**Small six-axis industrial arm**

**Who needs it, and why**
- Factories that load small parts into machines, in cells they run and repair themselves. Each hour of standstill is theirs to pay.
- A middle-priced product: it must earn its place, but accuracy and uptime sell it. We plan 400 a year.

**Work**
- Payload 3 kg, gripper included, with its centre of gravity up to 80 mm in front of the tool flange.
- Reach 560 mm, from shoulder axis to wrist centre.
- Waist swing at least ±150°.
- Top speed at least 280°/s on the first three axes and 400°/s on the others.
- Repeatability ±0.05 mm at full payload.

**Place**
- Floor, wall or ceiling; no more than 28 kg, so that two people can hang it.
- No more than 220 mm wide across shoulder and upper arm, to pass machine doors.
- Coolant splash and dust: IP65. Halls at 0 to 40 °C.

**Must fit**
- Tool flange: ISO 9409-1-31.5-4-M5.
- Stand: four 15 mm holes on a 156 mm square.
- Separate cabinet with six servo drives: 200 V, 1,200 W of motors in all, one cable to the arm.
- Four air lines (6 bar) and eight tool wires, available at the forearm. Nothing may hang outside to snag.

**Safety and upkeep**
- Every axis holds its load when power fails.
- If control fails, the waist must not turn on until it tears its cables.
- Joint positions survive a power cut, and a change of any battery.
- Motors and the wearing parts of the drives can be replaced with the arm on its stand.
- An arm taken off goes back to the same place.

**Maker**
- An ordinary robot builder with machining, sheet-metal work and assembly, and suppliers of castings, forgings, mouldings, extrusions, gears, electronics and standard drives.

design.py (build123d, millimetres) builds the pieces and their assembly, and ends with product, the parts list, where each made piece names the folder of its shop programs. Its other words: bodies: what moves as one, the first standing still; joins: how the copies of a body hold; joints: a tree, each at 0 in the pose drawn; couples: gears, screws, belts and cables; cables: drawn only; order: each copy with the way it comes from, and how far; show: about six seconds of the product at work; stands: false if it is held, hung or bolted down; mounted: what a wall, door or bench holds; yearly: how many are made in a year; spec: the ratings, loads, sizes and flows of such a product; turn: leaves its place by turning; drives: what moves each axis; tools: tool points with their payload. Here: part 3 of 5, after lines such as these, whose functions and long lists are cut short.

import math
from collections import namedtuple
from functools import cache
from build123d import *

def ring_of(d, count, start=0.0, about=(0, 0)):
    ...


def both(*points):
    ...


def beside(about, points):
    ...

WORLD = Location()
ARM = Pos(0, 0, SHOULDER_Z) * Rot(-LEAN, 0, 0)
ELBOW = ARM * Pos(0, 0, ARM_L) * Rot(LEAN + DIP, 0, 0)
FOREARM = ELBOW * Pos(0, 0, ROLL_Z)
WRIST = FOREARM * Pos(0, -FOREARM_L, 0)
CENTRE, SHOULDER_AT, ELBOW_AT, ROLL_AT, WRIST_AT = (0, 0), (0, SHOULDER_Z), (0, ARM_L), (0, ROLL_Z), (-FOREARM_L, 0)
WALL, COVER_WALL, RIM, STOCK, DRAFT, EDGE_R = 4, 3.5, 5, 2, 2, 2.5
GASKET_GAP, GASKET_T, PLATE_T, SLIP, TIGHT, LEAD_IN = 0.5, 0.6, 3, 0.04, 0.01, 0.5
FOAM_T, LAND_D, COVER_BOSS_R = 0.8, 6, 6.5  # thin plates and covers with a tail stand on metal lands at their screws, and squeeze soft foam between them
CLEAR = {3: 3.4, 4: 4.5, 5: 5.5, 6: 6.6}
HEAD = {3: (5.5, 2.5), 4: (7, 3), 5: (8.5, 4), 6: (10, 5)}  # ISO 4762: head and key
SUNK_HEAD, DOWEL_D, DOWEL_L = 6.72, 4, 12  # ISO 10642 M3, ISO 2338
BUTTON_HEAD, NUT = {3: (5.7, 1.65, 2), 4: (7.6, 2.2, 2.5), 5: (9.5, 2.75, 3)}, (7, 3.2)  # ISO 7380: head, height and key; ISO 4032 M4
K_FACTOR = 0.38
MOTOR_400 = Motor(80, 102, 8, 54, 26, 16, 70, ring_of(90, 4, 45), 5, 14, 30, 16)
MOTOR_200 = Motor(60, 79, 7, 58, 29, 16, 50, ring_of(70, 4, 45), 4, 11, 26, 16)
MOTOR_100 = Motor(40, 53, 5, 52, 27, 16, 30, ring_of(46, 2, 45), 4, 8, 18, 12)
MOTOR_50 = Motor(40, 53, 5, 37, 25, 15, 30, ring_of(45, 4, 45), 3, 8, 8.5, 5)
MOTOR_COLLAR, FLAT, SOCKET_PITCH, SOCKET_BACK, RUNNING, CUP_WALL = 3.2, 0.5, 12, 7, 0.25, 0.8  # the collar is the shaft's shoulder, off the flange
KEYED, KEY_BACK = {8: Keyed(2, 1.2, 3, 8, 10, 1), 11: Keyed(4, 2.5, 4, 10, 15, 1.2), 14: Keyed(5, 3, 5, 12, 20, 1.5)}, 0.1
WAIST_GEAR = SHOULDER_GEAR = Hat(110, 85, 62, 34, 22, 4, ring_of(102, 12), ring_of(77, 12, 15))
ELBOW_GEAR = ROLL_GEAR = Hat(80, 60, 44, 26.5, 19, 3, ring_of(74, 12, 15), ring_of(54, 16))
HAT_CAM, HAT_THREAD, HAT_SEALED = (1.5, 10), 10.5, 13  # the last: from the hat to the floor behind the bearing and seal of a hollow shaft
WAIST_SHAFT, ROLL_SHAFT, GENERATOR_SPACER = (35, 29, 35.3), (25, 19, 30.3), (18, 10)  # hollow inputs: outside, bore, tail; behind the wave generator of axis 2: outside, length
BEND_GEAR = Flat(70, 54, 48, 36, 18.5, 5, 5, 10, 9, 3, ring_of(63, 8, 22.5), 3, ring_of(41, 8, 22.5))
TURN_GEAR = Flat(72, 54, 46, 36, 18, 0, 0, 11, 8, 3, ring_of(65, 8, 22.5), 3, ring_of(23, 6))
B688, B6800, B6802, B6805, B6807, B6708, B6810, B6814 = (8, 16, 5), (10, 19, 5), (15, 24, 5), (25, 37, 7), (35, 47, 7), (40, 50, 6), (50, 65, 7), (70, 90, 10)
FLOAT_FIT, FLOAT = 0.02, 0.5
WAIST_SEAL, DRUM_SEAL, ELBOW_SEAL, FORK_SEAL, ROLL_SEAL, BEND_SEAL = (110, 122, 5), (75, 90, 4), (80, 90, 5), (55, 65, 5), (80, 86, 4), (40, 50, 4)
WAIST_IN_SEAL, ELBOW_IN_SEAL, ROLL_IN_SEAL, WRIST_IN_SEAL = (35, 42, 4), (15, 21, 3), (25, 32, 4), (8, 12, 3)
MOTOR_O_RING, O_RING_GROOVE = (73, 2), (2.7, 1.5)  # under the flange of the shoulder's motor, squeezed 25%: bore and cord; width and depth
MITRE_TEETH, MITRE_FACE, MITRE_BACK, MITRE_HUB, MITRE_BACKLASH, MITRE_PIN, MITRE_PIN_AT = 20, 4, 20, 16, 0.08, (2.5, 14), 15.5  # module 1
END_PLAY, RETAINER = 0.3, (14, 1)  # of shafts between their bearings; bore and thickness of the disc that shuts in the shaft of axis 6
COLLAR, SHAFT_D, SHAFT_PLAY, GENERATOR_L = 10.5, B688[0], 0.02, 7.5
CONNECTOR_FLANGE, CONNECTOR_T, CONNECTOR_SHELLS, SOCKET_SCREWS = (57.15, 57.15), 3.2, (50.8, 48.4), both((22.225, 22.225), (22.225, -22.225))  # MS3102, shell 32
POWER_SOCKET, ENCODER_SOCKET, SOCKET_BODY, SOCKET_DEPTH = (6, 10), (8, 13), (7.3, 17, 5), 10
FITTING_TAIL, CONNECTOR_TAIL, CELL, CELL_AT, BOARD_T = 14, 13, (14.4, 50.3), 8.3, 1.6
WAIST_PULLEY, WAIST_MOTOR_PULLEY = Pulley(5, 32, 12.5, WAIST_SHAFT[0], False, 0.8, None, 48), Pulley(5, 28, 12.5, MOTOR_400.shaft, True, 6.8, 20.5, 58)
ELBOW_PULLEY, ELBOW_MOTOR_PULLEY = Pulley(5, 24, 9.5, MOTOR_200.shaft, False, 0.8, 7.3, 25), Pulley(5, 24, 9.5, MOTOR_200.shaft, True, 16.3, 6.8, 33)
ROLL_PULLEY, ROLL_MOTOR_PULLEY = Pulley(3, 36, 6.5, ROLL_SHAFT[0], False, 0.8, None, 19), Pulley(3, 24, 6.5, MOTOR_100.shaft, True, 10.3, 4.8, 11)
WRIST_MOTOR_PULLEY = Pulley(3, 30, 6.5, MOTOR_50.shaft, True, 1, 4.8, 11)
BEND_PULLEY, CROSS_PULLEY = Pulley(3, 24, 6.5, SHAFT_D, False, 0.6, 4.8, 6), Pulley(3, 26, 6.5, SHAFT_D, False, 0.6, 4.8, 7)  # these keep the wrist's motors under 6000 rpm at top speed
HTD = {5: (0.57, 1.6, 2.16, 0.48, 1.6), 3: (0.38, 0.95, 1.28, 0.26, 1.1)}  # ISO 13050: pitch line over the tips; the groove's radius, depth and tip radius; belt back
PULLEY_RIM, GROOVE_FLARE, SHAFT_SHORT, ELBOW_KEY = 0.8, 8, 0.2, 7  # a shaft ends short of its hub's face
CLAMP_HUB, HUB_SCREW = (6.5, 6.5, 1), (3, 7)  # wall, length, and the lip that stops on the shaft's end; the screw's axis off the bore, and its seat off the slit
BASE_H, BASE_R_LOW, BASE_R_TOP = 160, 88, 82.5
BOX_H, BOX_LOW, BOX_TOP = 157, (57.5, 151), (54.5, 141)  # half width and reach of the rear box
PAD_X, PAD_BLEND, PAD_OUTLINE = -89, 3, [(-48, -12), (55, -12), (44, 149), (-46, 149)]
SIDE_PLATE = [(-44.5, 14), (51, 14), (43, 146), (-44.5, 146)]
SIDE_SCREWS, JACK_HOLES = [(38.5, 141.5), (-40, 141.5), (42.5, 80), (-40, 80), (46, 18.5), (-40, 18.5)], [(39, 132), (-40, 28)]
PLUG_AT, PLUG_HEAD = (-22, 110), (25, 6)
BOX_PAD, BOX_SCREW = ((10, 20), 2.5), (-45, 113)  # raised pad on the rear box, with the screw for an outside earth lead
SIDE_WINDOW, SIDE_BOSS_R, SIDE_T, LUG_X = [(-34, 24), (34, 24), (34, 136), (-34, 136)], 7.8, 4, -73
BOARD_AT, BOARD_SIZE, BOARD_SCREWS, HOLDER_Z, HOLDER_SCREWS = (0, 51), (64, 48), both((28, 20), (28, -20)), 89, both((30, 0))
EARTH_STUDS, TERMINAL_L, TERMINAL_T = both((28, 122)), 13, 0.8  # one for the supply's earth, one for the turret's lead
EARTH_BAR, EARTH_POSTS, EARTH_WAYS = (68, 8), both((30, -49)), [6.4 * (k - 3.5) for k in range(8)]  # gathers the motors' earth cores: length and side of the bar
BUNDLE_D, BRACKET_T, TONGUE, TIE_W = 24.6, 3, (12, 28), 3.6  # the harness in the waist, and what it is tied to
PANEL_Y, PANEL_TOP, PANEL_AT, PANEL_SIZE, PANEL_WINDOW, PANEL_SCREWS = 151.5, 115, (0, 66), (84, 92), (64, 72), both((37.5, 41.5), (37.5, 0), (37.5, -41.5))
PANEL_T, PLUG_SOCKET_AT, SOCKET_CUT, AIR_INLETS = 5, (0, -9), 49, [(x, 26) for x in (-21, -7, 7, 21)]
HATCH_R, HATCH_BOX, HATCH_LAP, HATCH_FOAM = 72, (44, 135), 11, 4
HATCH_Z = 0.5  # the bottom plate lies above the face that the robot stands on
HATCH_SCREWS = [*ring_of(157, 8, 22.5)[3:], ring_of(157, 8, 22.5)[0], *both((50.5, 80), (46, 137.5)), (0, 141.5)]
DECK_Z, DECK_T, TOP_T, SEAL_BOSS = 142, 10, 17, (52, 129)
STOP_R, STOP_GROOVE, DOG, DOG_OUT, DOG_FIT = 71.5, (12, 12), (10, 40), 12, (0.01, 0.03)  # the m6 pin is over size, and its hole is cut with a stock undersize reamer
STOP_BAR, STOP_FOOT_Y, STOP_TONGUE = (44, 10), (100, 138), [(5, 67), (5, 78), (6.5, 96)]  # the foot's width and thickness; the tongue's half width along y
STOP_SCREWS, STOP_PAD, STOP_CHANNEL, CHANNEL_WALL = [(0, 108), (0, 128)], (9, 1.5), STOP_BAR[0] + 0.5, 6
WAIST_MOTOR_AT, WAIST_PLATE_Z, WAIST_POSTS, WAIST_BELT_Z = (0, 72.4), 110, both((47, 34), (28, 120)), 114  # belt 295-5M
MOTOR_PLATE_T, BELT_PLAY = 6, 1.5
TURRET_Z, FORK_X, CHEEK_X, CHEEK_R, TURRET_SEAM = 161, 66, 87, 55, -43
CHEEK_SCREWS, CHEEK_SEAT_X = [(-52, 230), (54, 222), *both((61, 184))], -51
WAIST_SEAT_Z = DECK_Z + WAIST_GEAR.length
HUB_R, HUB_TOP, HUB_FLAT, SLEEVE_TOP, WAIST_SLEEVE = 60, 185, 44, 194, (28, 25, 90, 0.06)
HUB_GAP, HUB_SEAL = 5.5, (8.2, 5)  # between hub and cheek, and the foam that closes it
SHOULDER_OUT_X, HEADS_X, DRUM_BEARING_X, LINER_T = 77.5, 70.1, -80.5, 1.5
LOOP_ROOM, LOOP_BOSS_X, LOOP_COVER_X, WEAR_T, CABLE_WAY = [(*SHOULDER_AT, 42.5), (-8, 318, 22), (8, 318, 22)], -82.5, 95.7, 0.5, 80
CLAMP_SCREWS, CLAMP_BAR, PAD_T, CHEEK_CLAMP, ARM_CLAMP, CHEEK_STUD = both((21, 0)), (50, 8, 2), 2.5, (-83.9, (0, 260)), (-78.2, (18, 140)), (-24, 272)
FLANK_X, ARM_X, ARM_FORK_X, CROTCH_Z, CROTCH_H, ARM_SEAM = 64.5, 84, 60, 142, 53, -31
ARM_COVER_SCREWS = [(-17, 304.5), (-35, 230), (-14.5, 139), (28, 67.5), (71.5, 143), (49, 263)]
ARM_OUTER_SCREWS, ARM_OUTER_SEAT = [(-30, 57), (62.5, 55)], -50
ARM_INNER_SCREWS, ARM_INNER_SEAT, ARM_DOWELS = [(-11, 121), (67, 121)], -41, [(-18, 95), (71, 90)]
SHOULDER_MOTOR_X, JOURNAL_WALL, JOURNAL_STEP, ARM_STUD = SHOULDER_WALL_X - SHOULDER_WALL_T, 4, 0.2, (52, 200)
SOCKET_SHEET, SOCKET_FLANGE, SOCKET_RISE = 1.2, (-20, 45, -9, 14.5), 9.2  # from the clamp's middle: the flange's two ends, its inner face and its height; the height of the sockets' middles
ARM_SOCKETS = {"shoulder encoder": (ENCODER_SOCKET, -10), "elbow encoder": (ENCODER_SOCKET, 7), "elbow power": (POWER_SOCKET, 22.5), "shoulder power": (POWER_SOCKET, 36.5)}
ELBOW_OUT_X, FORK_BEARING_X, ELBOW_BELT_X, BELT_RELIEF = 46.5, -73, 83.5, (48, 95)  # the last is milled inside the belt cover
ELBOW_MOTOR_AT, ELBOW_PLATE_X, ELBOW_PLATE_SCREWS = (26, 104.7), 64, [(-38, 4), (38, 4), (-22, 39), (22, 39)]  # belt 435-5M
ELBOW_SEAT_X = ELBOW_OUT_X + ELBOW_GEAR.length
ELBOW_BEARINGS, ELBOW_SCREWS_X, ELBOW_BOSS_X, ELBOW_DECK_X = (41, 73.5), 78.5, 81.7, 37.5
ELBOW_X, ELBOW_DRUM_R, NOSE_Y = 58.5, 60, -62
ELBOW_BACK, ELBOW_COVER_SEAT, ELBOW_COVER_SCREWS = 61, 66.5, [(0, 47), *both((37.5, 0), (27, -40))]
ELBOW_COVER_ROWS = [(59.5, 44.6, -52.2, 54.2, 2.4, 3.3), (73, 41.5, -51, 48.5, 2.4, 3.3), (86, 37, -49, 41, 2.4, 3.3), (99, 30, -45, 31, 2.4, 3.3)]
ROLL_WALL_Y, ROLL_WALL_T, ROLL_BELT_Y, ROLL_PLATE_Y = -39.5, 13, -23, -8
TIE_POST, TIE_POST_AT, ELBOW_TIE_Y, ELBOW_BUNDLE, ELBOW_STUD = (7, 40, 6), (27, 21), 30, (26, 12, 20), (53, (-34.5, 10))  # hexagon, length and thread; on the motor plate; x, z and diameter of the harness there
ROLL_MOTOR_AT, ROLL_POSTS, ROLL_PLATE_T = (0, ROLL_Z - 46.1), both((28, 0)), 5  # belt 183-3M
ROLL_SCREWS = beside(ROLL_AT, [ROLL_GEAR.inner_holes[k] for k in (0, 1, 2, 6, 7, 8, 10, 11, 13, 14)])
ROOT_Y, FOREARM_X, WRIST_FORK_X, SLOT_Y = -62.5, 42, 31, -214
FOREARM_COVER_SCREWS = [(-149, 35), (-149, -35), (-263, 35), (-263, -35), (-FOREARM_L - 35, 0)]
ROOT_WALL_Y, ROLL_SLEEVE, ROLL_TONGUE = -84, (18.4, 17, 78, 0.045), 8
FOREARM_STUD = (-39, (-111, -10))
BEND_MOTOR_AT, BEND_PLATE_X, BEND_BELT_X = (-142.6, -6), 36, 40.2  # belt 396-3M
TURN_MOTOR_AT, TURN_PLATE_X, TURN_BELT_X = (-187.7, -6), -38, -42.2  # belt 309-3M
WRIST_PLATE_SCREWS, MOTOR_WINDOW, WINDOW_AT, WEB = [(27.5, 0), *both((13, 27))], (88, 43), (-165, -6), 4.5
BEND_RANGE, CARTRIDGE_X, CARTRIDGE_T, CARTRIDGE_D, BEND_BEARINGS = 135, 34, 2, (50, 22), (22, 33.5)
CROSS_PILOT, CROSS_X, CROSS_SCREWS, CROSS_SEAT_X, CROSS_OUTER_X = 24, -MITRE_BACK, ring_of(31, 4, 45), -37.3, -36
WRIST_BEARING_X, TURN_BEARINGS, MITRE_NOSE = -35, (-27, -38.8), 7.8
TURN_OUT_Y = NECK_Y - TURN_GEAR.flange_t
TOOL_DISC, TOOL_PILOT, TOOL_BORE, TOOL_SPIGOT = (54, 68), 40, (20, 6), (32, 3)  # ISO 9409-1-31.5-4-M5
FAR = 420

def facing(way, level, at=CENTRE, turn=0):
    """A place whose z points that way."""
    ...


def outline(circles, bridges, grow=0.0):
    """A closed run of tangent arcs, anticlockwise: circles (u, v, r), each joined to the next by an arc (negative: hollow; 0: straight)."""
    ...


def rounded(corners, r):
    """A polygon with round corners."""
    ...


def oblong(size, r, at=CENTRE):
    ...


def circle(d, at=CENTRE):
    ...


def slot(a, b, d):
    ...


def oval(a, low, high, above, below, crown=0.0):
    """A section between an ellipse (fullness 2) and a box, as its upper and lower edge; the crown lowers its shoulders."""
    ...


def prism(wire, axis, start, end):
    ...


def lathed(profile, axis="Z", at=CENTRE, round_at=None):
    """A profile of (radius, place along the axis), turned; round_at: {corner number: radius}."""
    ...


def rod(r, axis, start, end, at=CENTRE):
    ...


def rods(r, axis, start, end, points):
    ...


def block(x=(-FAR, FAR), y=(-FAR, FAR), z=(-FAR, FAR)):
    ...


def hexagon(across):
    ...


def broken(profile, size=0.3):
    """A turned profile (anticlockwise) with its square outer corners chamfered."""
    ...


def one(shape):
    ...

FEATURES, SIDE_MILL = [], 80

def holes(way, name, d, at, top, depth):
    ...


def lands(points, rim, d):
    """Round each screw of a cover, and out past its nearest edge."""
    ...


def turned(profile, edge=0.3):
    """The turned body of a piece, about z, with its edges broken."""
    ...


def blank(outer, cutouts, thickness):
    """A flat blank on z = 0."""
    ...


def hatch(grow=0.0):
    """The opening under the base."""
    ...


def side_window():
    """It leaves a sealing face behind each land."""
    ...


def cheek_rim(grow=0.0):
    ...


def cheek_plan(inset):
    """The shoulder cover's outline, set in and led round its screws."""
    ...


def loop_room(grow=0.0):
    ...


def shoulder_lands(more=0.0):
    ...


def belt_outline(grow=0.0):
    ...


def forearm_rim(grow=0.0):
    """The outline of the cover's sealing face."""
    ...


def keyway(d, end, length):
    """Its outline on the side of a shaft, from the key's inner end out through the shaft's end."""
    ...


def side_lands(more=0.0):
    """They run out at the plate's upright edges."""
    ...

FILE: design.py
def make_socket_bracket():
    """Clamps the harness in the upper arm; its flange holds the sockets of the leads to axes 2 and 3."""
    t, (front, rear, wall, height), low = SOCKET_SHEET, SOCKET_FLANGE, CLAMP_BAR[1] / 2
    start, allowance, end = wall + t, math.pi / 2 * (t + K_FACTOR * t), -CLAMP_BAR[0] / 2
    flat, hinge_line = start - allowance + 2 * t, Axis((0, start, 2 * t), (-1, 0, 0))  # flat: where the flange's foot would lie in the blank
    plan = rounded([(end, low), (end, -low), (front, -low), (front, flat - height), (rear, flat - height), (rear, low)], 1.2)
    windows = [oblong((kind[1] + 0.2, SOCKET_BODY[0] + 0.2), 0.3, (x, flat - SOCKET_RISE)) for kind, x in ARM_SOCKETS.values()]
    with BuildPart() as bracket:
        blank(plan, [*(circle(CLEAR[3], p) for p in CLAMP_SCREWS), *windows], t)
        FEATURES.append(dict(kind="bend", ends=[(x, start - allowance / 2) for x in (front, rear)], angle=90, radius=t, base=CENTRE))
        flange = bracket.part & block(y=(-FAR, start - allowance))
        add(block(y=(-FAR, start)), mode=Mode.SUBTRACT)
        add(Solid.revolve(Plane.XZ.offset(-start) * Face(Wire.make_polygon([(front, 0), (rear, 0), (rear, t), (front, t)])), 90, hinge_line))
        add(flange.moved(Pos(0, allowance)).rotate(hinge_line, 90))
    return bracket.part


def make_cheek_wear_sheet():
    """Self-adhesive film on the bearing's boss."""
    with BuildPart() as sheet:
        blank(loop_room(-0.5), [circle(CABLE_WAY - 2, SHOULDER_AT)], WEAR_T)
    return sheet.part


def make_cover_wear_sheet():
    """Self-adhesive film in the shoulder cover, which it also insulates from the harness."""
    with BuildPart() as sheet:
        blank(loop_room(-0.5), [], WEAR_T)
    return sheet.part


def bracket_plan(tip):
    """The harness bracket from above, with its tongue laid flat as far as y = tip."""
    (x, y), half, edge = WAIST_POSTS[0], TONGUE[0] / 2, BUNDLE_D / 2 + 3 * BRACKET_T
    side = [(half, tip), (half, edge), (x + 7, edge), (x + 7, y + 7), (x - 6.2, y + 7), (x - 6.2, y - 3)]
    return rounded(side + [(-u, v) for u, v in side[::-1]], 1.5)


def make_harness_bracket():
    """Held by the front screws of the waist motor's plate; the harness is tied to its tongue."""
    t, (wide, long), near = BRACKET_T, TONGUE, BUNDLE_D / 2
    start, allowance = near + 2 * t, math.pi / 2 * (t + K_FACTOR * t)
    with BuildPart() as bracket:
        blank(bracket_plan(start - allowance - (long - 2 * t)), [circle(CLEAR[5], p) for p in WAIST_POSTS[:2]], t)
        FEATURES.append(dict(kind="bend", ends=both((wide / 2, start - allowance / 2)), angle=-90, radius=t, base=(0, start + 2 * t)))
        tongue = bracket.part & block(y=(-FAR, start - allowance))
        add(block(y=(-FAR, start)), mode=Mode.SUBTRACT)
        add(Solid.revolve(Plane.XZ.offset(-start) * Face(Wire.make_polygon(both((wide / 2, 0))[::-1] + both((wide / 2, t)))), 90, Axis((0, start, -t), (1, 0, 0))))
        add(tongue.moved(Pos(0, allowance)).rotate(Axis((0, start, -t), (1, 0, 0)), 90))
    return bracket.part


def make_stop_bar():
    """Ductile plate: a foot that bears on the walls of its channel, and a tapered tongue that bends."""
    (wide, thick), (front, back), (root, _) = STOP_BAR, STOP_FOOT_Y, STOP_TONGUE[-1]
    side = [*STOP_TONGUE, (root, front), (wide / 2, front), (wide / 2, back)]
    plan = Face(Wire.make_polygon(side + [(-x, y) for x, y in side[::-1]]))
    plan = plan.fillet_2d(3.5, [v for v in plan.vertices() if v.Y > front - 0.1])
    with BuildPart() as bar:
        blank(plan.outer_wire(), [], thick)
        holes("+Z", "screw holes", CLEAR[5], STOP_SCREWS, thick, thick + 1)
    return bar.part


def make_bearing_retainer():
    """Lies between the wrist's floor and the reducer of axis 6, over the outer ring of the front bearing."""
    with BuildPart() as disc:
        blank(circle(TURN_GEAR.body - 0.6), [circle(RETAINER[0])], RETAINER[1])
    return disc.part


def make_encoder_board():
    """Gathers the six encoders and feeds them from the back-up cell."""
    with BuildPart() as board:
        blank(oblong(BOARD_SIZE, 2), [circle(3.2, p) for p in BOARD_SCREWS], BOARD_T)
    return board.part


# ======== Laser-cut gaskets ========
def gasket(outer, opening, screws, m):
    """Its opening is led round the screw holes."""
    inner = (Face(opening) - [Face(circle(2 * m + 2, p)) for p in screws]).faces().sort_by(SortBy.AREA)[-1]
    with BuildPart() as sheet:
        blank(outer, [inner.outer_wire(), *(circle(CLEAR[m], p) for p in screws)], GASKET_T)
    return sheet.part


def foam_gasket(outer, opening, notched=()):
    """Self-adhesive closed-cell foam, so soft that a thin plate or a cover's tail presses it between the screws; it runs inside the lands."""
    with BuildPart() as sheet:
        blank((Face(outer) - notched).face().outer_wire() if notched else outer, [opening], FOAM_T)
    return sheet.part


def make_shoulder_gasket():
    return foam_gasket(cheek_rim(-0.2), cheek_plan(RIM).outer_wire(), shoulder_lands(0.4))


def make_arm_gasket():
    return gasket(belt_outline(-0.2), belt_outline(-RIM), ARM_COVER_SCREWS, 4)


def make_forearm_gasket():
    opening = Face(forearm_rim(0.7 - RIM)) - [Face(circle(2 * COVER_BOSS_R, p)) for p in FOREARM_COVER_SCREWS]
    return foam_gasket(forearm_rim(-0.2), opening.face().outer_wire(), lands(FOREARM_COVER_SCREWS, forearm_rim(), LAND_D + 0.4))


def make_elbow_gasket():
    _, a, low, high, above, below = ELBOW_COVER_ROWS[0]
    outer, opening = (oval(a - inset, low + inset, high - inset - 0.5, above, below) for inset in (0.5, WALL + 0.5))
    return gasket(outer, opening, ELBOW_COVER_SCREWS, 3)


def make_side_gasket():
    return foam_gasket(rounded(SIDE_PLATE, 3), side_window(), side_lands(0.4))


def make_bottom_gasket():
    return foam_gasket(hatch(HATCH_FOAM), hatch())


def make_connector_gasket():
    with BuildPart() as sheet:
        blank(oblong(CONNECTOR_FLANGE, 4), [circle(SOCKET_CUT), *(circle(CLEAR[4], p) for p in SOCKET_SCREWS)], GASKET_T)
    return sheet.part


def make_panel_gasket():
    return gasket(oblong(PANEL_SIZE, 4), oblong(PANEL_WINDOW, 6), PANEL_SCREWS, 3)


def make_hub_seal():
    """Closed-cell foam that is stuck round the turret's hub, and that the cheek squeezes by a third."""
    (wide, thickness), middle = HUB_SEAL, 2 * HUB_R + HUB_GAP
    band = Face(circle(middle + wide)) - [Face(circle(middle - wide)), Face(oblong((2 * FAR, 2 * FAR), 1, (TURRET_SEAM + FAR, 0))), Face(oblong((4 * STOCK, 2 * HUB_FLAT), 0.1, (TURRET_SEAM + STOCK, 0)))]
    with BuildPart() as seal:
        blank(band.face().outer_wire(), [], thickness)
    return seal.part


# ======== Bought parts ========
def key_socket(across, top, depth):
    add(prism(hexagon(across), "Z", top - depth, top), mode=Mode.SUBTRACT)


@cache
def make_cap_screw(m, length):
    head, key = HEAD[m]
    with BuildPart() as screw:
        add(lathed([(0, -length), (0.39 * m, -length), (m / 2, 0.11 * m - length), (m / 2, 0), (head / 2, 0), (head / 2, 0.9 * m), (0.45 * head, m), (0, m)]))
        key_socket(key, m, 0.55 * m)
    return screw.part


@cache
def make_sunk_screw(m, length):
    with BuildPart() as screw:
        add(lathed([(0, -length), (0.4 * m, -length), (m / 2, 0.1 * m - length), (m / 2, (m - SUNK_HEAD) / 2), (SUNK_HEAD / 2, 0), (0, 0)]))
        key_socket(2, 0, 1.3)
    return screw.part


@cache
def make_button_screw(m, length):
    head, high, key = BUTTON_HEAD[m]
    with BuildPart() as screw:
        add(lathed([(0, -length), (0.39 * m, -length), (m / 2, 0.11 * m - length), (m / 2, 0), (head / 2, 0), (head / 2, 0.15 * high), (0.45 * head, 0.4 * high), (0.2 * head, high), (0, high)]))
        key_socket(key, high, 0.6 * high)
    return screw.part


def make_nut():
    across, high = NUT
    with BuildPart() as nut:
        add(prism(Face(hexagon(across), [circle(4)]), "Z", 0, high))
    return nut.part


def make_tie_post():
    across, length, stud = TIE_POST
    with BuildPart() as post:
        add(prism(hexagon(across), "Z", 0, length) + rod(2, "Z", -stud, 0))
    return post.part


@cache
def make_key(d, length):
    """DIN 6885 A, as it lies on +x of a shaft whose end is z = 0."""
    seat = KEYED[d]
    ends, floor = [(0, -KEY_BACK - z) for z in (seat.key / 2, length - seat.key / 2)], d / 2 - seat.depth
    with BuildPart() as key:
        add(prism(slot(*ends, seat.key), "X", floor, floor + seat.key))
    return key.part


def revolved(profile):
    with BuildPart() as piece:
        turned(profile)
    return piece.part


@cache
def make_dowel(d=DOWEL_D, length=DOWEL_L):
    r, edge = d / 2, d / 10
    return revolved([(0, 0), (r - edge, 0), (r, edge), (r, length - edge), (r - edge, length), (0, length)])


@cache
def make_mitre_pin():
    """ISO 8750 coiled spring pin, drawn as its hole squeezes it; free, it is 2.65 to 2.78 across."""
    d, length = MITRE_PIN
    return revolved([(0.3 * d, 0), (0.45 * d, 0), (d / 2, 0.7), (d / 2, length - 0.7), (0.45 * d, length), (0.3 * d, length)])


@cache
def make_end_washer(d):
    seat = KEYED[d]
    hole = seat.screw / 2 + 0.15
    return revolved([(hole, 0), (seat.washer / 2, 0), (seat.washer / 2, seat.washer_t), (hole, seat.washer_t)])


@cache
def make_inner_ring(bearing):
    d, outside, width = bearing
    race = d / 2 + 0.16 * (outside - d)
    return revolved([(d / 2, 0), (race, 0), (race, width), (d / 2, width)])


@cache
def make_outer_ring(bearing):
    d, outside, width = bearing
    race = d / 2 + 0.16 * (outside - d) + RUNNING
    return revolved([(race, 0), (outside / 2, 0), (outside / 2, width), (race, width)])


@cache
def make_lip_seal(seal):
    """Its closed back is z = 0, and its lip lies on the shaft."""
    shaft, seat, width = seal[0] / 2, seal[1] / 2, seal[2]
    t = min(1, (seat - shaft) / 3)
    return revolved([(shaft + 0.6 * t, 0), (seat, 0), (seat, width), (seat - t, width), (seat - t, 1), (shaft + 1.3 * t, 1), (shaft + t, width - 0.6), (shaft, width - 0.6), (shaft, width - 1.2)])


def tip_radius(pulley):
    return pulley.pitch * pulley.teeth / (2 * math.pi) - HTD[pulley.pitch][0]


def keyed_bore(d, low, high):
    """A hub's bore with its keyway on +x."""
    seat = KEYED[d]
    return rod(d / 2, "Z", low, high) + block((0, d / 2 - seat.depth + seat.key + 0.2), (-seat.key / 2, seat.key / 2), (low, high))


def key_end(d, end, length):
    """What a bought shaft loses to its keyway and its end thread."""
    seat = KEYED[d]
    return [prism(keyway(d, end, length), "X", d / 2 - seat.depth, d), rod(seat.screw / 2, "Z", end - seat.screw_l, end)]


def hub_screw_at(pulley):
    """In a clamp hub, as x and z."""
    return pulley.bore / 2 + HUB_SCREW[0], pulley.width + PULLEY_RIM + (CLAMP_HUB[1] + CLAMP_HUB[2] + 0.5) / 2


@cache
def make_pulley(pulley):
    """Round-bottomed grooves with flared flanks and rounded tips. The motor's pulley guides the belt with two flanges."""
    _, groove_r, deep, tip_r, back = HTD[pulley.pitch]
    tip, top, r = tip_radius(pulley), pulley.width + PULLEY_RIM, pulley.bore / 2
    floors, mouths = (ring_of(2 * (tip - deep + groove_r + out), pulley.teeth) for out in (0, 3))
    grooves = [Face(outline([(*a, groove_r), (*b, groove_r + 3 * math.sin(math.radians(GROOVE_FLARE)))], [0, 0])) for a, b in zip(floors, mouths)]
    teeth = (Face(circle(2 * tip)) - grooves).face()
    teeth = teeth.fillet_2d(tip_r, [v for v in teeth.vertices() if abs(Vector(v).length - tip) < 1e-4])
    with BuildPart() as piece:
        add(prism(teeth, "Z", -min(pulley.hub, PULLEY_RIM), top))
        if pulley.flanged:
            add([rod(tip + back, "Z", -PULLEY_RIM, 0), rod(tip + back, "Z", pulley.width, top)])
        if pulley.face:
            seat = KEYED[pulley.bore]
            add([rod(r + 1.5, "Z", -pulley.hub, 0), rod(r + 4, "Z", -min(pulley.hub, max(pulley.hub - 1, PULLEY_RIM)), pulley.face)])
            add([keyed_bore(pulley.bore, -pulley.hub, pulley.face), rod(seat.washer / 2 + 0.5, "Z", pulley.face, FAR)], mode=Mode.SUBTRACT)
        else:
            (wall, length, lip), screw, seat = CLAMP_HUB, hub_screw_at(pulley), HUB_SCREW[1]
            add(rod(r + wall, "Z", top, top + length + lip))
            add([rod(r, "Z", -FAR, top + length), rod(r - 2.5, "Z", 0, FAR), block((0, FAR), (-0.5, 0.5), (top, FAR)), block((0, FAR), z=(top, top + 0.5))], mode=Mode.SUBTRACT)
            add([rod(1.5, "Y", -FAR, 0, screw), rod(CLEAR[3] / 2, "Y", 0, FAR, screw), rod(3, "Y", seat, FAR, screw)], mode=Mode.SUBTRACT)
    return one(piece.part)


def make_belt(pulley, other, at, other_at):
    """HTD belt, drawn without its teeth; 0.5 narrower than its pulleys."""
    def run(grow):
        return outline([(*at, tip_radius(pulley)), (*other_at, tip_radius(other))], [0, 0], grow)

    with BuildPart() as belt:
        add(prism(Face(run(HTD[pulley.pitch][-1]), [run(0.02)]), "Z", 0.25, pulley.width - 0.25))
    return belt.part


def flatted(d, low, high):
    """What a shaft loses to its flat, or a D bore keeps."""
    return block((d / 2 - FLAT, d / 2 + 1), (-d / 2, d / 2), (low, high))


# Servo motors: the flange's face is z = 0, the shaft points to +z and the sockets to +y
def socket_at(motor, side):
    """The mouth of the power (1) or encoder (-1) socket."""
    return Vector(side * SOCKET_PITCH / 2, motor.frame / 2, SOCKET_BACK - motor.stator - motor.brake)


def motor_socket(motor, side, root):
    x, y, z = socket_at(motor, side)
    add(block((x - 5, x + 5), (root, y), (z - SOCKET_BACK, z + 5)))
    add(prism(rounded([(x - 3.5, z - 3.5), (x + 3.5, z - 3.5), (x + 3.5, z + 1.5), (x + 1.5, z + 3.5), (x - 3.5, z + 3.5)], 0.5), "Y", y - 3, y), mode=Mode.SUBTRACT)


@cache
def make_stator(motor):
    with BuildPart() as stator:
        with BuildSketch():
            Rectangle(motor.frame, motor.frame)
            Circle(motor.corners / 2, mode=Mode.INTERSECT)
        extrude(amount=-motor.stator)
        add(lathed(broken([(0, -1), (motor.pilot / 2 - SLIP / 2, -1), (motor.pilot / 2 - SLIP / 2, 2.5), (0, 2.5)])))
        add([prism(slot((x, y), (1.3 * x, 1.3 * y), HEAD[motor.screw][0] + 1.5), "Z", -motor.stator, -motor.flange) for x, y in motor.holes], mode=Mode.SUBTRACT)
        add(rods(CLEAR[motor.screw] / 2, "Z", -motor.flange, 0, motor.holes), mode=Mode.SUBTRACT)
        add(rod(motor.shaft / 2 + 1.04, "Z", -motor.stator, 3) + rod(0.22 * motor.frame + RUNNING, "Z", -motor.stator, -motor.flange - 3), mode=Mode.SUBTRACT)
    return stator.part


@cache
def make_rotor(motor):
    r, core, rear, front = (motor.shaft - SHAFT_PLAY) / 2, 0.22 * motor.frame, 0.1 - motor.stator, -motor.flange - 3.1
    tail, collar = 4 - motor.stator - motor.brake - motor.cap, motor.shaft / 2 + 1
    with BuildPart() as rotor:
        turned([(0, tail), (r, tail), (r, rear), (core, rear), (core, front), (collar, front), (collar, MOTOR_COLLAR), (r, MOTOR_COLLAR), (r, motor.reach), (0, motor.reach)], 0.1)
        add(key_end(motor.shaft, motor.reach, motor.key), mode=Mode.SUBTRACT)
    return rotor.part


@cache
def make_brake(motor):
    r = motor.frame / 2 - 6
    with BuildPart() as brake:
        turned([(motor.shaft / 2 + 0.04, -motor.stator - motor.brake), (r, -motor.stator - motor.brake), (r, -motor.stator), (motor.shaft / 2 + 0.04, -motor.stator)])
        motor_socket(motor, 1, r - 6)
    return brake.part


@cache
def make_encoder(motor):
    r, front, bore_r = min(motor.frame / 2 - 6, 17), -motor.stator - motor.brake, motor.shaft / 2 + RUNNING
    with BuildPart() as encoder:
        turned([(0, front - motor.cap), (r, front - motor.cap), (r, front), (bore_r, front), (bore_r, front + 3 - motor.cap), (0, front + 3 - motor.cap)])
        add(block((-5 - SOCKET_PITCH / 2, 5 - SOCKET_PITCH / 2), (r - 6, motor.frame / 2), (front - 2.5, front)))
        motor_socket(motor, -1, motor.frame / 2 - 5.8)
    return encoder.part


# Hat units: z = 0 is the circular spline's face
@cache
def make_hat_spline(gear):
    inner, outer, top = gear.cup / 2 + RUNNING, (gear.inner - SLIP) / 2, gear.length - 2.5
    with BuildPart() as spline:
        turned([(inner, 0), (outer, 0), (outer, top), (inner, top)])
        add(rods(gear.screw / 2, "Z", 0, HAT_THREAD, gear.inner_holes), mode=Mode.SUBTRACT)
    return spline.part


@cache
def make_hat_output(gear):
    cup, race, outer, hat, low = gear.cup / 2, gear.inner / 2 + 0.03, (gear.outer - SLIP) / 2, gear.length - 2.4, gear.length - gear.ring
    with BuildPart() as output:
        turned([(cup - CUP_WALL, 1), (cup, 1), (cup, hat), (race, hat), (race, low), (outer, low), (outer, gear.length), (cup - CUP_WALL, gear.length)])
        add(rods(CLEAR[gear.screw] / 2, "Z", low, gear.length, gear.outer_holes), mode=Mode.SUBTRACT)
    return output.part

def cam_radius(gear):
    return gear.cup / 2 - CUP_WALL - RUNNING


def make_hollow_generator(gear, shaft):
    (low, high), r, bore_r, tail, cam, top = HAT_CAM, shaft[0] / 2, shaft[1] / 2, shaft[2], cam_radius(gear), gear.length + HAT_SEALED - 1.5
    return revolved([(bore_r, -tail), (r, -tail), (r, -0.5), (r + 1.7, -0.5), (r + 1.7, low), (cam, low), (cam, high), (r + 1.7, high), (r + 1.7, gear.length + 1), (r, gear.length + 1), (r, top), (bore_r, top)])


def make_shoulder_generator():
    """Keyed on the motor's shaft; z = 0 is the motor's flange."""
    d, (low, high), hub, seat = MOTOR_400.shaft, (SHOULDER_OUT_X - SHOULDER_MOTOR_X - z for z in HAT_CAM[::-1]), MOTOR_COLLAR + GENERATOR_SPACER[1], MOTOR_400.reach + 0.5
    recess, cam = KEYED[d].washer / 2 + 0.5, cam_radius(SHOULDER_GEAR)
    with BuildPart() as generator:
        turned([(d / 2, hub), (14, hub), (14, low), (cam, low), (cam, high), (recess, high), (recess, seat), (d / 2, seat)])
        add(keyed_bore(d, hub, seat), mode=Mode.SUBTRACT)
    return generator.part


def make_elbow_generator():
    """One piece with its input shaft, whose z is the arm's x."""
    (inner, outer), (low, high), pulley = ELBOW_BEARINGS, (ELBOW_SEAT_X - z for z in HAT_CAM[::-1]), ELBOW_PULLEY
    end = ELBOW_BELT_X + pulley.face - SHAFT_SHORT
    steps = [(B6800[0], inner + B6800[2] + END_PLAY), (B6800[0] + 2.5, low), (2 * cam_radius(ELBOW_GEAR), high), (B6802[0] + 2.5, outer), (B6802[0], ELBOW_BELT_X - pulley.hub), (pulley.bore - SHAFT_PLAY, end)]
    with BuildPart() as generator:
        turned([(0, inner), *((d / 2, z) for (d, upto), (_, before) in zip(steps, [(0, inner), *steps]) for z in (before, upto)), (0, end)])
        add(key_end(pulley.bore, end, ELBOW_KEY), mode=Mode.SUBTRACT)
    return generator.part


# Flat units: z = 0 is the output's face, and the input lies toward +z
def make_flat_spline(gear, open_holes=(), seam=0):
    flange, body, race, teeth = (gear.flange - SLIP) / 2, (gear.body - SLIP) / 2, gear.output / 2 + 0.03, gear.cup / 2 + RUNNING
    low, high = gear.flange_at, gear.flange_at + gear.flange_t
    nose = [(body, gear.front), (body, low)] if gear.front < low else []
    tail = [(body, high), (body, gear.length)] if high < gear.length else []
    parting = [(flange, low + seam - 0.3), (flange - 0.4, low + seam), (flange, low + seam + 0.3)] if seam else []
    with BuildPart() as spline:
        turned([(race, gear.front), *nose, (flange, low), *parting, (flange, high), *tail, (teeth, gear.length), (teeth, gear.disc + 0.1), (race, gear.disc + 0.1)])
        add(rods(CLEAR[gear.screw] / 2, "Z", low, high, gear.holes) + rods(1.5, "Z", low, low + 6, open_holes), mode=Mode.SUBTRACT)
    return spline.part


def flat_output(gear, centre, hole):
    """centre: its bore, from the inside out; hole: the diameter of its screw holes."""
    cup, disc, rim = gear.cup / 2, (gear.output - SLIP) / 2, gear.length - 1.7
    with BuildPart() as output:
        turned([(disc, 0), (disc, gear.disc), (cup, gear.disc), (cup, rim), (cup - CUP_WALL, rim), (cup - CUP_WALL, gear.disc), *centre])
        add(rods(hole / 2, "Z", 0, gear.disc, gear.out_holes), mode=Mode.SUBTRACT)
    return output.part


def make_wrist_generator(gear):
    """Its hub stands on z = 0; a screw through its end wall draws it onto the flat of its shaft."""
    low = 1 if gear is BEND_GEAR else 2
    with BuildPart() as generator:
        add(rod(cam_radius(gear), "Z", low, GENERATOR_L) + rod(COLLAR / 2, "Z", 0, low))
        add((rod(SHAFT_D / 2, "Z", 0, 6) - flatted(SHAFT_D + SHAFT_PLAY, 0, 6)) + rod(CLEAR[3] / 2, "Z", 0, GENERATOR_L), mode=Mode.SUBTRACT)
    return generator.part


@cache
def make_mitre_gear():
    """Module 1, apex at the origin."""
    r, slope = MITRE_TEETH / 2, math.sqrt(0.5)
    cone = r / slope
    toe = 1 - MITRE_FACE / cone

    def on_back(height, across=0.0, k=1.0):
        return Vector(r + height * slope, across, r - height * slope) * k

    def half_gap(height):
        base = cone * math.cos(math.radians(20))
        involute = [math.tan(a) - a for a in (math.acos(min(1, base / (cone + height))), math.radians(20))]
        return (cone + height) * ((math.pi / 4 + MITRE_BACKLASH / 4) / cone + involute[0] - involute[1])

    heights = (-1.25, -0.6, 0, 0.6, 1.3)
    flank = [(h, half_gap(h)) for h in heights]
    gap = Solid.make_loft([Wire.make_polygon([on_back(h, w, k) for h, w in flank + [(h, -w) for h, w in flank[::-1]]]) for k in (toe - 0.1, 1.1)], ruled=True)
    rim = [(p.X, p.Z) for p in (on_back(-1.8, k=toe), on_back(1, k=toe), on_back(1), on_back(-2.8))]
    with BuildPart() as gear:
        add(lathed([(SHAFT_D / 2, rim[0][1]), *rim, (MITRE_HUB / 2, MITRE_BACK - 1), (COLLAR / 2, MITRE_BACK - 1), (COLLAR / 2, MITRE_BACK), (SHAFT_D / 2, MITRE_BACK)]))
        add([Rot(0, 0, 360 * k / MITRE_TEETH) * gap for k in range(MITRE_TEETH)], mode=Mode.SUBTRACT)
        add(rod(MITRE_PIN[0] / 2, "X", -MITRE_HUB, MITRE_HUB, (0, MITRE_PIN_AT)), mode=Mode.SUBTRACT)
    return gear.part


def make_bend_output():
    return flat_output(BEND_GEAR, [(CARTRIDGE_D[1] / 2, BEND_GEAR.disc), (CARTRIDGE_D[1] / 2, 0)], BEND_GEAR.out_screw)


def make_turn_output():
    pilot, deep = TOOL_SPIGOT
    return flat_output(TURN_GEAR, [(0, TURN_GEAR.disc), (0, deep), (pilot / 2, deep), (pilot / 2, 0)], CLEAR[TURN_GEAR.out_screw])


def make_stop_pad():
    size, thickness = STOP_PAD
    with BuildPart() as pad:
        add(prism(oblong((size, size), 1), "Z", 0, thickness))
    return pad.part


def make_blanking_plug():
    d, height = PLUG_HEAD
    with BuildPart() as plug:
        turned([(0, -7), (10, -7), (10, 0), (d / 2, 0), (d / 2, height - 0.8), (d / 2 - 0.8, height), (0, height)])
        key_socket(8, height, 5)
    return plug.part


@cache
def make_air_fitting():
    """M5 bulkhead fitting with its sealing ring, and a barb for 4 x 2.5 tube."""
    with BuildPart() as fitting:
        barb = [(1.25, -FITTING_TAIL), (1.5, 2 - FITTING_TAIL), (1.25, 2 - FITTING_TAIL), (1.25, -9)]
        turned([(0.8, -FITTING_TAIL), *barb, (2.5, -9), (2.5, 0), (3.5, 0), (3.5, 4.2), (2, 4.2), (2, 1), (0.8, 1)])
        add(prism(Face(hexagon(8), [circle(6)]), "Z", 0, 3.2))
    return fitting.part


def make_tool_socket():
    """M12 panel socket, 8 poles, under its cap."""
    with BuildPart() as socket:
        turned([(0, -FITTING_TAIL), (5, -FITTING_TAIL), (5, -10), (6, -10), (6, 4), (7, 4), (7, 11.7), (6.2, 12.5), (4.5, 12.5), (4.5, 11), (0, 11)])
        add(prism(hexagon(14), "Z", 0, 2.5))
    return socket.part


def make_base_connector():
    """MS3102 box receptacle for the controller's cable; its pins are left out."""
    (front, rear), top = (d / 2 for d in CONNECTOR_SHELLS), CONNECTOR_T + 19
    with BuildPart() as connector:
        turned([(0, -CONNECTOR_TAIL - GASKET_GAP), (rear, -CONNECTOR_TAIL - GASKET_GAP), (rear, 0), (front, 0), (front, top), (front - 2.5, top), (front - 2.5, 6), (0, 6)])
        add(prism(oblong(CONNECTOR_FLANGE, 4), "Z", 0, CONNECTOR_T))
        add(block((-1.2, 1.2), (front - 4, front - 2), (6, top - 2)))
        add(rods(CLEAR[4] / 2, "Z", 0, CONNECTOR_T, SOCKET_SCREWS), mode=Mode.SUBTRACT)
    return connector.part


@cache
def make_ring_terminal():
    """For an M4 stud; its barrel points to -y."""
    with BuildPart() as terminal:
        add(prism(outline([(*CENTRE, 4), (0, 2 - TERMINAL_L, 2)], [0, 0]), "Z", 0, TERMINAL_T))
        add(rod(2, "Y", -TERMINAL_L, 5 - TERMINAL_L, (0, 2.1)))
        add([rod(2.15, "Z", 0, TERMINAL_T), rod(1.05, "Y", -TERMINAL_L, 4 - TERMINAL_L, (0, 2.1))], mode=Mode.SUBTRACT)
    return terminal.part


def make_earth_bar():
    """Brass terminal bar on z = 0, with a cross hole and a clamping screw for each way."""
    length, side = EARTH_BAR
    with BuildPart() as bar:
        add(block((-length / 2, length / 2), (-side / 2, side / 2), (0, side)))
        add(rods(2.6, "Z", side, side + 3, [(x, 0) for x in EARTH_WAYS]))
        add(rods(2, "Y", -side, side, [(x, side / 2) for x in EARTH_WAYS]) + rods(CLEAR[4] / 2, "Z", 0, side, [(x, 0) for x, _ in EARTH_POSTS]), mode=Mode.SUBTRACT)
        add([block((x - 0.4, x + 0.4), z=(side + 2, FAR)) for x in EARTH_WAYS], mode=Mode.SUBTRACT)
    return bar.part


@cache
def make_panel_socket(kind):
    """Its keyed mouth points to +z. It is pushed through its panel, whose front is z = 0, up to two lugs, and two barbs snap over."""
    (high, length, front), half, back = SOCKET_BODY, kind[1] / 2, -SOCKET_SHEET
    mouth = [(0.8 - half, 0.8 - high / 2), (half - 0.8, 0.8 - high / 2), (half - 0.8, high / 2 - 2), (half - 2, high / 2 - 0.8), (0.8 - half, high / 2 - 0.8)]
    with BuildPart() as socket:
        add(prism(oblong((2 * half, high), 0.3), "Z", front - length, front))
        add(block((-half - 1, half + 1), (-2, 2), (back - 1.5, back)))
        add(prism(Wire.make_polygon([(-half - 0.45, 0.05), (half + 0.45, 0.05), (half - 0.1, 3), (0.1 - half, 3)]), "Y", -1.5, 1.5))
        add(prism(Wire.make_polygon(mouth), "Z", front - SOCKET_DEPTH, front), mode=Mode.SUBTRACT)
    return socket.part


def make_o_ring():
    d, cord = MOTOR_O_RING
    with BuildPart() as ring:
        Torus((d + cord) / 2, cord / 2)
    return ring.part


def make_clamp_pad():
    """Foam tape 4 thick, drawn as the harness squeezes it."""
    with BuildPart() as pad:
        add(prism(oblong((32, CLAMP_BAR[1]), 0.5), "Z", -PAD_T, 0))
    return pad.part


def cable_tie(run):
    """Drawn tight round the outline run(grow), with its head toward +x."""
    with BuildPart() as tie:
        add(prism(Face(run(1), [run(0)]), "Z", -TIE_W / 2, TIE_W / 2))
        add(Pos(run(0).bounding_box().max.X + 2.4, 0) * Solid.extrude(Plane.XY.offset(-TIE_W / 2 - 0.5) * Face(oblong((4, 5), 0.5)), (0, 0, TIE_W + 1)))
    return tie.part


def make_base_tie():
    x, y = TONGUE[0] / 2 - 0.02, BUNDLE_D / 2 + BRACKET_T - 0.02
    return cable_tie(lambda grow: outline([(*CENTRE, BUNDLE_D / 2), (x, y, 0.05), (-x, y, 0.05)], [0] * 3, grow))


def make_elbow_tie():
    """About the harness, and the post below it."""
    x, z, d = ELBOW_BUNDLE
    post = beside(ROLL_MOTOR_AT, [TIE_POST_AT])[0]
    return cable_tie(lambda grow: outline([(*CENTRE, d / 2), (x - post[0], post[1] - z, TIE_POST[0] / math.sqrt(3) + 0.02)], [0, 0], grow))


def make_forearm_tie():
    return cable_tie(lambda grow: circle(ROLL_SLEEVE[0] - 0.18 + 2 * grow))


def make_cell():
    return revolved([(0, 0), (CELL[0] / 2, 0), (CELL[0] / 2, CELL[1] - 1.2), (2.55, CELL[1] - 1.2), (2.55, CELL[1]), (0, CELL[1])])


def make_cell_holder():
    """Its jaws reach past the cell's middle."""
    r, half = 14.6 / 2, CELL[1] / 2  # takes the largest AA cell of IEC 60086
    with BuildPart() as holder:
        add(prism(oblong((66, 8), 3), "Z", 0, 2))
        add(block((-half - 1.5, half + 1.5), (-r - 1, r + 1), (0, CELL_AT + 2.5)))
        add(rod(r, "X", -half, half, (0, CELL_AT)), mode=Mode.SUBTRACT)
        add([block((way * 8, way * half), z=(CELL_AT - 1, FAR)) for way in (1, -1)], mode=Mode.SUBTRACT)
        add(rods(CLEAR[3] / 2, "Z", 0, 2, HOLDER_SCREWS), mode=Mode.SUBTRACT)
    return holder.part


# ======== Where the drives and standard parts sit ========
WAIST_MOTOR = facing("+Z", WAIST_PLATE_Z - MOTOR_PLATE_T, WAIST_MOTOR_AT)
SHOULDER_MOTOR = ARM * facing("+X", SHOULDER_MOTOR_X)
ELBOW_MOTOR = ARM * facing("+X", ELBOW_PLATE_X, ELBOW_MOTOR_AT, 180)
ROLL_MOTOR = ELBOW * facing("-Y", ROLL_PLATE_Y + ROLL_PLATE_T, ROLL_MOTOR_AT)
BEND_MOTOR = FOREARM * facing("+X", BEND_PLATE_X, BEND_MOTOR_AT)
TURN_MOTOR = FOREARM * facing("-X", TURN_PLATE_X, TURN_MOTOR_AT, 180)
MOTOR_PLACES = {"waist": ("base", WAIST_MOTOR, MOTOR_400), "shoulder": ("arm", SHOULDER_MOTOR, MOTOR_400), "elbow": ("arm", ELBOW_MOTOR, MOTOR_200),
                "roll": ("elbow", ROLL_MOTOR, MOTOR_100), "bend": ("forearm", BEND_MOTOR, MOTOR_50), "turn": ("forearm", TURN_MOTOR, MOTOR_50)}
WAIST_UNIT, SHOULDER_UNIT, ELBOW_UNIT = facing("+Z", DECK_Z), ARM * facing("-X", SHOULDER_OUT_X), ELBOW * facing("-X", ELBOW_SEAT_X)
ROLL_UNIT, BEND_UNIT, TURN_UNIT = FOREARM * facing("-Y", ROLL_WALL_Y), WRIST * facing("-X", WRIST_FORK_X), WRIST * facing("+Y", TURN_OUT_Y)
SHOULDER_SPLINE, ELBOW_SPLINE = facing("-X", SHOULDER_OUT_X, SHOULDER_AT), ARM * facing("-X", ELBOW_SEAT_X, ELBOW_AT)
ELBOW_AXLE, BEND_AXLE, TURN_AXLE = ARM * facing("+X", 0, ELBOW_AT), WRIST * facing("+X", 0), WRIST * facing("-Y", 0)
CROSS_AXLE = WRIST * facing("-X", 0)
CROSS_SHAFT = CROSS_AXLE * Rot(0, 0, 180 / MITRE_TEETH)
BEND_GENERATOR, TURN_GENERATOR = WRIST * facing("-X", BEND_BEARINGS[0]), WRIST * facing("-Y", TURN_BEARINGS[1] - B688[2])
SIDE_X, PANEL_FACE = PAD_X - SIDE_T, facing("-Y", PANEL_Y + GASKET_GAP + PANEL_T, PANEL_AT)
CONNECTOR = PANEL_FACE * facing("-Z", -GASKET_GAP, PLUG_SOCKET_AT)
HOLDER, BOARD = facing("-X", LUG_X, (0, HOLDER_Z)), facing("+X", LUG_X - BOARD_T, BOARD_AT)
BRACKET_Z, STOP_Z = WAIST_PLATE_Z - MOTOR_PLATE_T - BRACKET_T, BASE_H - STOP_GROOVE[1]
# Earth terminals: the body, and the frame, way, level, place and turn of the stud
STUDS = {
    "supply": ("base", WORLD, "-X", LUG_X, EARTH_STUDS[0], 180),
    "base": ("base", WORLD, "-X", LUG_X, EARTH_STUDS[1], 180),
    "turret": ("turret", WORLD, "-X", CHEEK_CLAMP[0], CHEEK_STUD, 90),
    "arm": ("arm", ARM, "-X", ARM_CLAMP[0], ARM_STUD, -90),
    "elbow": ("elbow", ELBOW, "+Y", *ELBOW_STUD, 90),
    "forearm": ("forearm", FOREARM, "-X", *FOREARM_STUD, 0),
}
PANEL_STUD = PANEL_FACE * facing("+Z", PANEL_T, beside(PLUG_SOCKET_AT, SOCKET_SCREWS)[0], -115)  # on the end of one of the connector's screws
TERMINALS = {role: frame * facing(*seat) for role, (_, frame, *seat) in STUDS.items()} | {"panel": PANEL_STUD}
CLAMPS = {"turret": (WORLD, *CHEEK_CLAMP), "arm": (ARM, *ARM_CLAMP)}
CLAMP_PIECES = {"turret": ("Clamp bar", CLAMP_BAR[2]), "arm": ("Socket bracket", SOCKET_SHEET)}
SOCKET_BRACKET, EARTH_BAR_AT = ARM * facing("-X", *ARM_CLAMP), facing("-Z", WAIST_PLATE_Z, (0, EARTH_POSTS[0][1]))
SOCKET_PLACES = {lead: SOCKET_BRACKET * facing("-Y", SOCKET_FLANGE[2] - SOCKET_SHEET, (x, SOCKET_RISE)) for lead, (_, x) in ARM_SOCKETS.items()}


def lifted(place, z):
    return place * Pos(0, 0, z)


def reversed_at(place, z):
    return place * facing("-Z", z)


# Pulleys by the body that they turn with
PULLEYS = {
    "waist input": ("Waist pulley", WAIST_PULLEY, facing("-Z", WAIST_BELT_Z + WAIST_PULLEY.width, turn=90)),
    "waist rotor": ("Waist motor pulley", WAIST_MOTOR_PULLEY, lifted(WAIST_MOTOR, WAIST_BELT_Z - WAIST_PLATE_Z + MOTOR_PLATE_T)),
    "elbow input": ("Elbow pulley", ELBOW_PULLEY, lifted(ELBOW_AXLE, ELBOW_BELT_X)),
    "elbow rotor": ("Elbow motor pulley", ELBOW_MOTOR_PULLEY, lifted(ELBOW_MOTOR, ELBOW_BELT_X - ELBOW_PLATE_X)),
    "roll input": ("Roll pulley", ROLL_PULLEY, FOREARM * facing("+Y", ROLL_BELT_Y, turn=90)),
    "roll rotor": ("Roll motor pulley", ROLL_MOTOR_PULLEY, ELBOW * facing("-Y", ROLL_BELT_Y + ROLL_PULLEY.width, ROLL_MOTOR_AT)),
    "bend input": ("Bend pulley", BEND_PULLEY, lifted(BEND_AXLE, BEND_BELT_X)),
    "bend rotor": ("Wrist motor pulley", WRIST_MOTOR_PULLEY, lifted(BEND_MOTOR, BEND_BELT_X - BEND_PLATE_X)),
    "cross shaft": ("Cross pulley", CROSS_PULLEY, lifted(CROSS_SHAFT, -TURN_BELT_X)),
    "turn rotor": ("Wrist motor pulley", WRIST_MOTOR_PULLEY, lifted(TURN_MOTOR, TURN_PLATE_X - TURN_BELT_X)),
}
CLAMP_HUBS = {body: (pulley, place) for body, (_, pulley, place) in PULLEYS.items() if not pulley.face}

# Keyed hubs by body: the shaft's diameter and end, the key's length, and the face that the end washer bears on
Hub = namedtuple("Hub", "d end key face")
HUB_FACES = {body: lifted(place, pulley.face) for body, (_, pulley, place) in PULLEYS.items() if pulley.face} | {"shoulder rotor": lifted(SHOULDER_MOTOR, MOTOR_400.reach + 0.5)}
HUBS = {
    **{f"{axis} rotor": Hub(motor.shaft, lifted(place, motor.reach), motor.key, HUB_FACES[f"{axis} rotor"]) for axis, (_, place, motor) in MOTOR_PLACES.items()},
    **{body: Hub(PULLEYS[body][1].bore, lifted(HUB_FACES[body], -SHAFT_SHORT), key, HUB_FACES[body]) for body, key in (("elbow input", ELBOW_KEY), ("bend input", MOTOR_50.key), ("cross shaft", MOTOR_50.key))},
}

# Lip seals: the size, and the housing and place of each copy
SEALS = {
    "Waist seal": (WAIST_SEAL, {"Base": facing("-Z", BASE_H - 0.5)}),
    "Drum seal": (DRUM_SEAL, {"Turret cheek": facing("-X", -FORK_X, SHOULDER_AT)}),
    "Elbow seal": (ELBOW_SEAL, {"Upper arm": lifted(ELBOW_AXLE, ARM_FORK_X + 0.3)}),
    "Fork seal": (FORK_SEAL, {"Arm side": reversed_at(ELBOW_AXLE, FORK_BEARING_X + B6810[2] + FLOAT + FORK_SEAL[2])}),
    "Roll seal": (ROLL_SEAL, {"Elbow housing": FOREARM * facing("+Y", NOSE_Y + 0.5)}),
    "Wrist seal": (BEND_SEAL, {"Forearm": lifted(CROSS_AXLE, -WRIST_BEARING_X - BEND_SEAL[2])}),
    "Waist input seal": (WAIST_IN_SEAL, {"Base": lifted(WAIST_UNIT, -7.7 - END_PLAY - WAIST_IN_SEAL[2]), "Turret": reversed_at(WAIST_UNIT, WAIST_GEAR.length + HAT_SEALED)}),
    "Elbow input seal": (ELBOW_IN_SEAL, {"Upper arm": reversed_at(ELBOW_AXLE, ELBOW_BOSS_X)}),
    "Roll input seal": (ROLL_IN_SEAL, {"Elbow housing": lifted(ROLL_UNIT, -7.7 - ROLL_IN_SEAL[2]), "Forearm": reversed_at(ROLL_UNIT, ROLL_GEAR.length + HAT_SEALED)}),
    "Wrist input seal": (WRIST_IN_SEAL, {"Bend cartridge": reversed_at(BEND_AXLE, BEND_BEARINGS[1] - 1), "Cross cartridge": reversed_at(CROSS_AXLE, -CROSS_OUTER_X - 1)}),
}

Bearing = namedtuple("Bearing", "size place housing shaft")
BEARINGS = {
    "waist lower": Bearing(B6807, lifted(WAIST_UNIT, -7.5), "Base-1", "Waist wave generator-1"),
    "waist upper": Bearing(B6807, lifted(WAIST_UNIT, WAIST_GEAR.length + 1), "Turret-1", "Waist wave generator-1"),
    "shoulder": Bearing(B6814, ARM * facing("+X", DRUM_BEARING_X), "Turret cheek-1", "Arm side-1"),
    "elbow inner": Bearing(B6800, lifted(ELBOW_AXLE, ELBOW_BEARINGS[0] + END_PLAY), "Elbow housing-1", "Elbow wave generator-1"),
    "elbow outer": Bearing(B6802, lifted(ELBOW_AXLE, ELBOW_BEARINGS[1]), "Upper arm-1", "Elbow wave generator-1"),
    "elbow": Bearing(B6810, lifted(ELBOW_AXLE, FORK_BEARING_X), "Arm side-1", "Elbow housing-1"),
    "roll rear": Bearing(B6805, lifted(ROLL_UNIT, -7.5), "Elbow housing-1", "Roll wave generator-1"),
    "roll front": Bearing(B6805, lifted(ROLL_UNIT, ROLL_GEAR.length + 1), "Forearm-1", "Roll wave generator-1"),
    "bend inner": Bearing(B688, lifted(BEND_AXLE, BEND_BEARINGS[0]), "Bend cartridge-1", "Bend shaft-1"),
    "bend outer": Bearing(B688, lifted(BEND_AXLE, BEND_BEARINGS[1]), "Bend cartridge-1", "Bend shaft-1"),
    "wrist": Bearing(B6708, lifted(CROSS_AXLE, -WRIST_BEARING_X), "Forearm-1", "Cross cartridge-1"),
    "cross inner": Bearing(B688, lifted(CROSS_AXLE, -CROSS_X), "Cross cartridge-1", "Cross shaft-1"),
    "cross outer": Bearing(B688, lifted(CROSS_AXLE, -CROSS_OUTER_X), "Cross cartridge-1", "Cross shaft-1"),
    "turn rear": Bearing(B688, lifted(TURN_AXLE, -TURN_BEARINGS[0]), "Wrist body-1", "Turn shaft-1"),
    "turn front": Bearing(B688, lifted(TURN_AXLE, -TURN_BEARINGS[1]), "Wrist body-1", "Turn shaft-1"),
}
FLOATING = ("waist lower", "shoulder", "elbow", "elbow inner", "elbow outer", "roll rear", "roll front")
BEARING_NAMES = {B688: "688", B6708: "6708", B6800: "6800", B6802: "6802", B6805: "6805", B6807: "6807", B6810: "6810", B6814: "6814"}

# Sets of screws: the piece, the body, and the frame, way and level of the face that their heads bear on
Screws = namedtuple("Screws", "piece body frame way level at")
CAP, PAINTED, BLACK, SUNK, END, EARTH, BUTTON, BOND = "Cap screw", "Painted screw", "Black screw", "Countersunk screw", "End screw", "Earth screw", "Button screw", "Outside earth screw"
LOW_HEADS, SIDES = (END, BUTTON, BOND), ("+X", "-X")


def motor_screws(motor, place, body, length):
    return Screws((CAP, motor.screw, length), body, place, "-Z", -motor.flange, motor.holes)


def end_screw(body, hub):
    seat = KEYED[hub.d]
    return Screws((END, seat.screw, seat.screw_l), body, hub.face, "+Z", seat.washer_t, [CENTRE])


SCREWS = {
    "waist spline": Screws((CAP, 4, 20), "base", WORLD, "-Z", DECK_Z - DECK_T, WAIST_GEAR.inner_holes),
    "waist output": Screws((CAP, 4, 30), "turret", WORLD, "-Z", WAIST_SEAT_Z - WAIST_GEAR.ring, WAIST_GEAR.outer_holes),
    "waist motor": motor_screws(MOTOR_400, WAIST_MOTOR, "base", 14),
    "waist plate": Screws((CAP, 5, 16), "base", WORLD, "-Z", WAIST_PLATE_Z - MOTOR_PLATE_T, WAIST_POSTS[2:]),
    "bracket": Screws((CAP, 5, 16), "base", WORLD, "-Z", BRACKET_Z, WAIST_POSTS[:2]),
    "stop bar": Screws((BUTTON, 5, 20), "base", WORLD, "+Z", STOP_Z + STOP_BAR[1], STOP_SCREWS),
    "earth": Screws((BOND, 4, 6), "base", WORLD, "+Z", BOX_H + BOX_PAD[1], [BOX_SCREW]),
    "earth bar": Screws((EARTH, 4, 16), "base", WORLD, "-Z", WAIST_PLATE_Z - EARTH_BAR[1], EARTH_POSTS),
    "side plate": Screws((SUNK, 3, 10), "base", WORLD, "-X", SIDE_X, SIDE_SCREWS),
    "bottom plate": Screws((SUNK, 3, 8), "base", WORLD, "-Z", HATCH_Z, HATCH_SCREWS),
    "panel": Screws((SUNK, 3, 10), "base", PANEL_FACE, "-Z", 0, PANEL_SCREWS),
    "connector": Screws((CAP, 4, 8), "base", CONNECTOR, "+Z", CONNECTOR_T, SOCKET_SCREWS[:2] + SOCKET_SCREWS[3:]),
    "panel stud": Screws((EARTH, 4, 16), "base", CONNECTOR, "+Z", CONNECTOR_T, SOCKET_SCREWS[2:3]),
    "board": Screws((CAP, 3, 8), "base", BOARD, "-Z", 0, BOARD_SCREWS),
    "holder": Screws((CAP, 3, 8), "base", HOLDER, "+Z", 2, HOLDER_SCREWS),
    "shoulder ring": Screws((CAP, 4, 30), "arm", SHOULDER_UNIT, "-Z", SHOULDER_GEAR.length - SHOULDER_GEAR.ring, SHOULDER_GEAR.outer_holes),
    "shoulder spline": Screws((CAP, 4, 16), "turret", WORLD, "+X", CHEEK_X, beside(SHOULDER_AT, SHOULDER_GEAR.inner_holes)),
    "shoulder motor": motor_screws(MOTOR_400, SHOULDER_MOTOR, "arm", 14),
    "cheek": Screws((PAINTED, 5, 20), "turret", WORLD, "-X", CHEEK_SEAT_X, CHEEK_SCREWS),
    "arm outer": Screws((PAINTED, 5, 30), "arm", ARM, "-X", ARM_OUTER_SEAT, ARM_OUTER_SCREWS),

    "arm inner": Screws((CAP, 5, 20), "arm", ARM, "-X", ARM_INNER_SEAT, ARM_INNER_SCREWS),
    "elbow spline": Screws((CAP, 3, 12), "arm", ELBOW_AXLE, "+Z", ELBOW_SCREWS_X, ELBOW_GEAR.inner_holes),
    "elbow output": Screws((CAP, 3, 25), "elbow", ELBOW_UNIT, "-Z", ELBOW_GEAR.length - ELBOW_GEAR.ring, ELBOW_GEAR.outer_holes),
    "elbow motor": motor_screws(MOTOR_200, ELBOW_MOTOR, "arm", 12),
    "elbow plate": Screws((CAP, 4, 12), "arm", ARM, "+X", ELBOW_PLATE_X + MOTOR_PLATE_T, beside(ELBOW_MOTOR_AT, ELBOW_PLATE_SCREWS)),
    "elbow cover": Screws((PAINTED, 3, 10), "elbow", ELBOW, "+Y", ELBOW_COVER_SEAT, ELBOW_COVER_SCREWS),
    "roll spline": Screws((CAP, 3, 20), "elbow", ELBOW, "+Y", ROLL_WALL_Y + ROLL_WALL_T, ROLL_SCREWS),
    "roll output": Screws((CAP, 3, 25), "forearm", ROLL_UNIT, "-Z", ROLL_GEAR.length - ROLL_GEAR.ring, ROLL_GEAR.outer_holes),
    "roll motor": motor_screws(MOTOR_100, ROLL_MOTOR, "elbow", 10),
    "roll plate": Screws((CAP, 4, 12), "elbow", ROLL_MOTOR, "-Z", 0, ROLL_POSTS),
    "bend spline": Screws((CAP, 3, 16), "wrist", BEND_UNIT, "-Z", BEND_GEAR.flange_at, BEND_GEAR.holes),
    "bend output": Screws((CAP, 3, 12), "forearm", BEND_AXLE, "+Z", CARTRIDGE_X + CARTRIDGE_T, BEND_GEAR.out_holes),
    "bend motor": motor_screws(MOTOR_50, BEND_MOTOR, "forearm", 8),
    "bend plate": Screws((CAP, 3, 8), "forearm", BEND_MOTOR, "+Z", PLATE_T, WRIST_PLATE_SCREWS),
    "bend generator": Screws((CAP, 3, 8), "bend input", BEND_GENERATOR, "+Z", GENERATOR_L, [CENTRE]),
    "cross cartridge": Screws((CAP, 3, 16), "wrist", CROSS_AXLE, "+Z", -CROSS_SEAT_X, CROSS_SCREWS),
    "turn spline": Screws((BLACK, 3, 16), "wrist", TURN_UNIT, "-Z", 0, TURN_GEAR.holes),
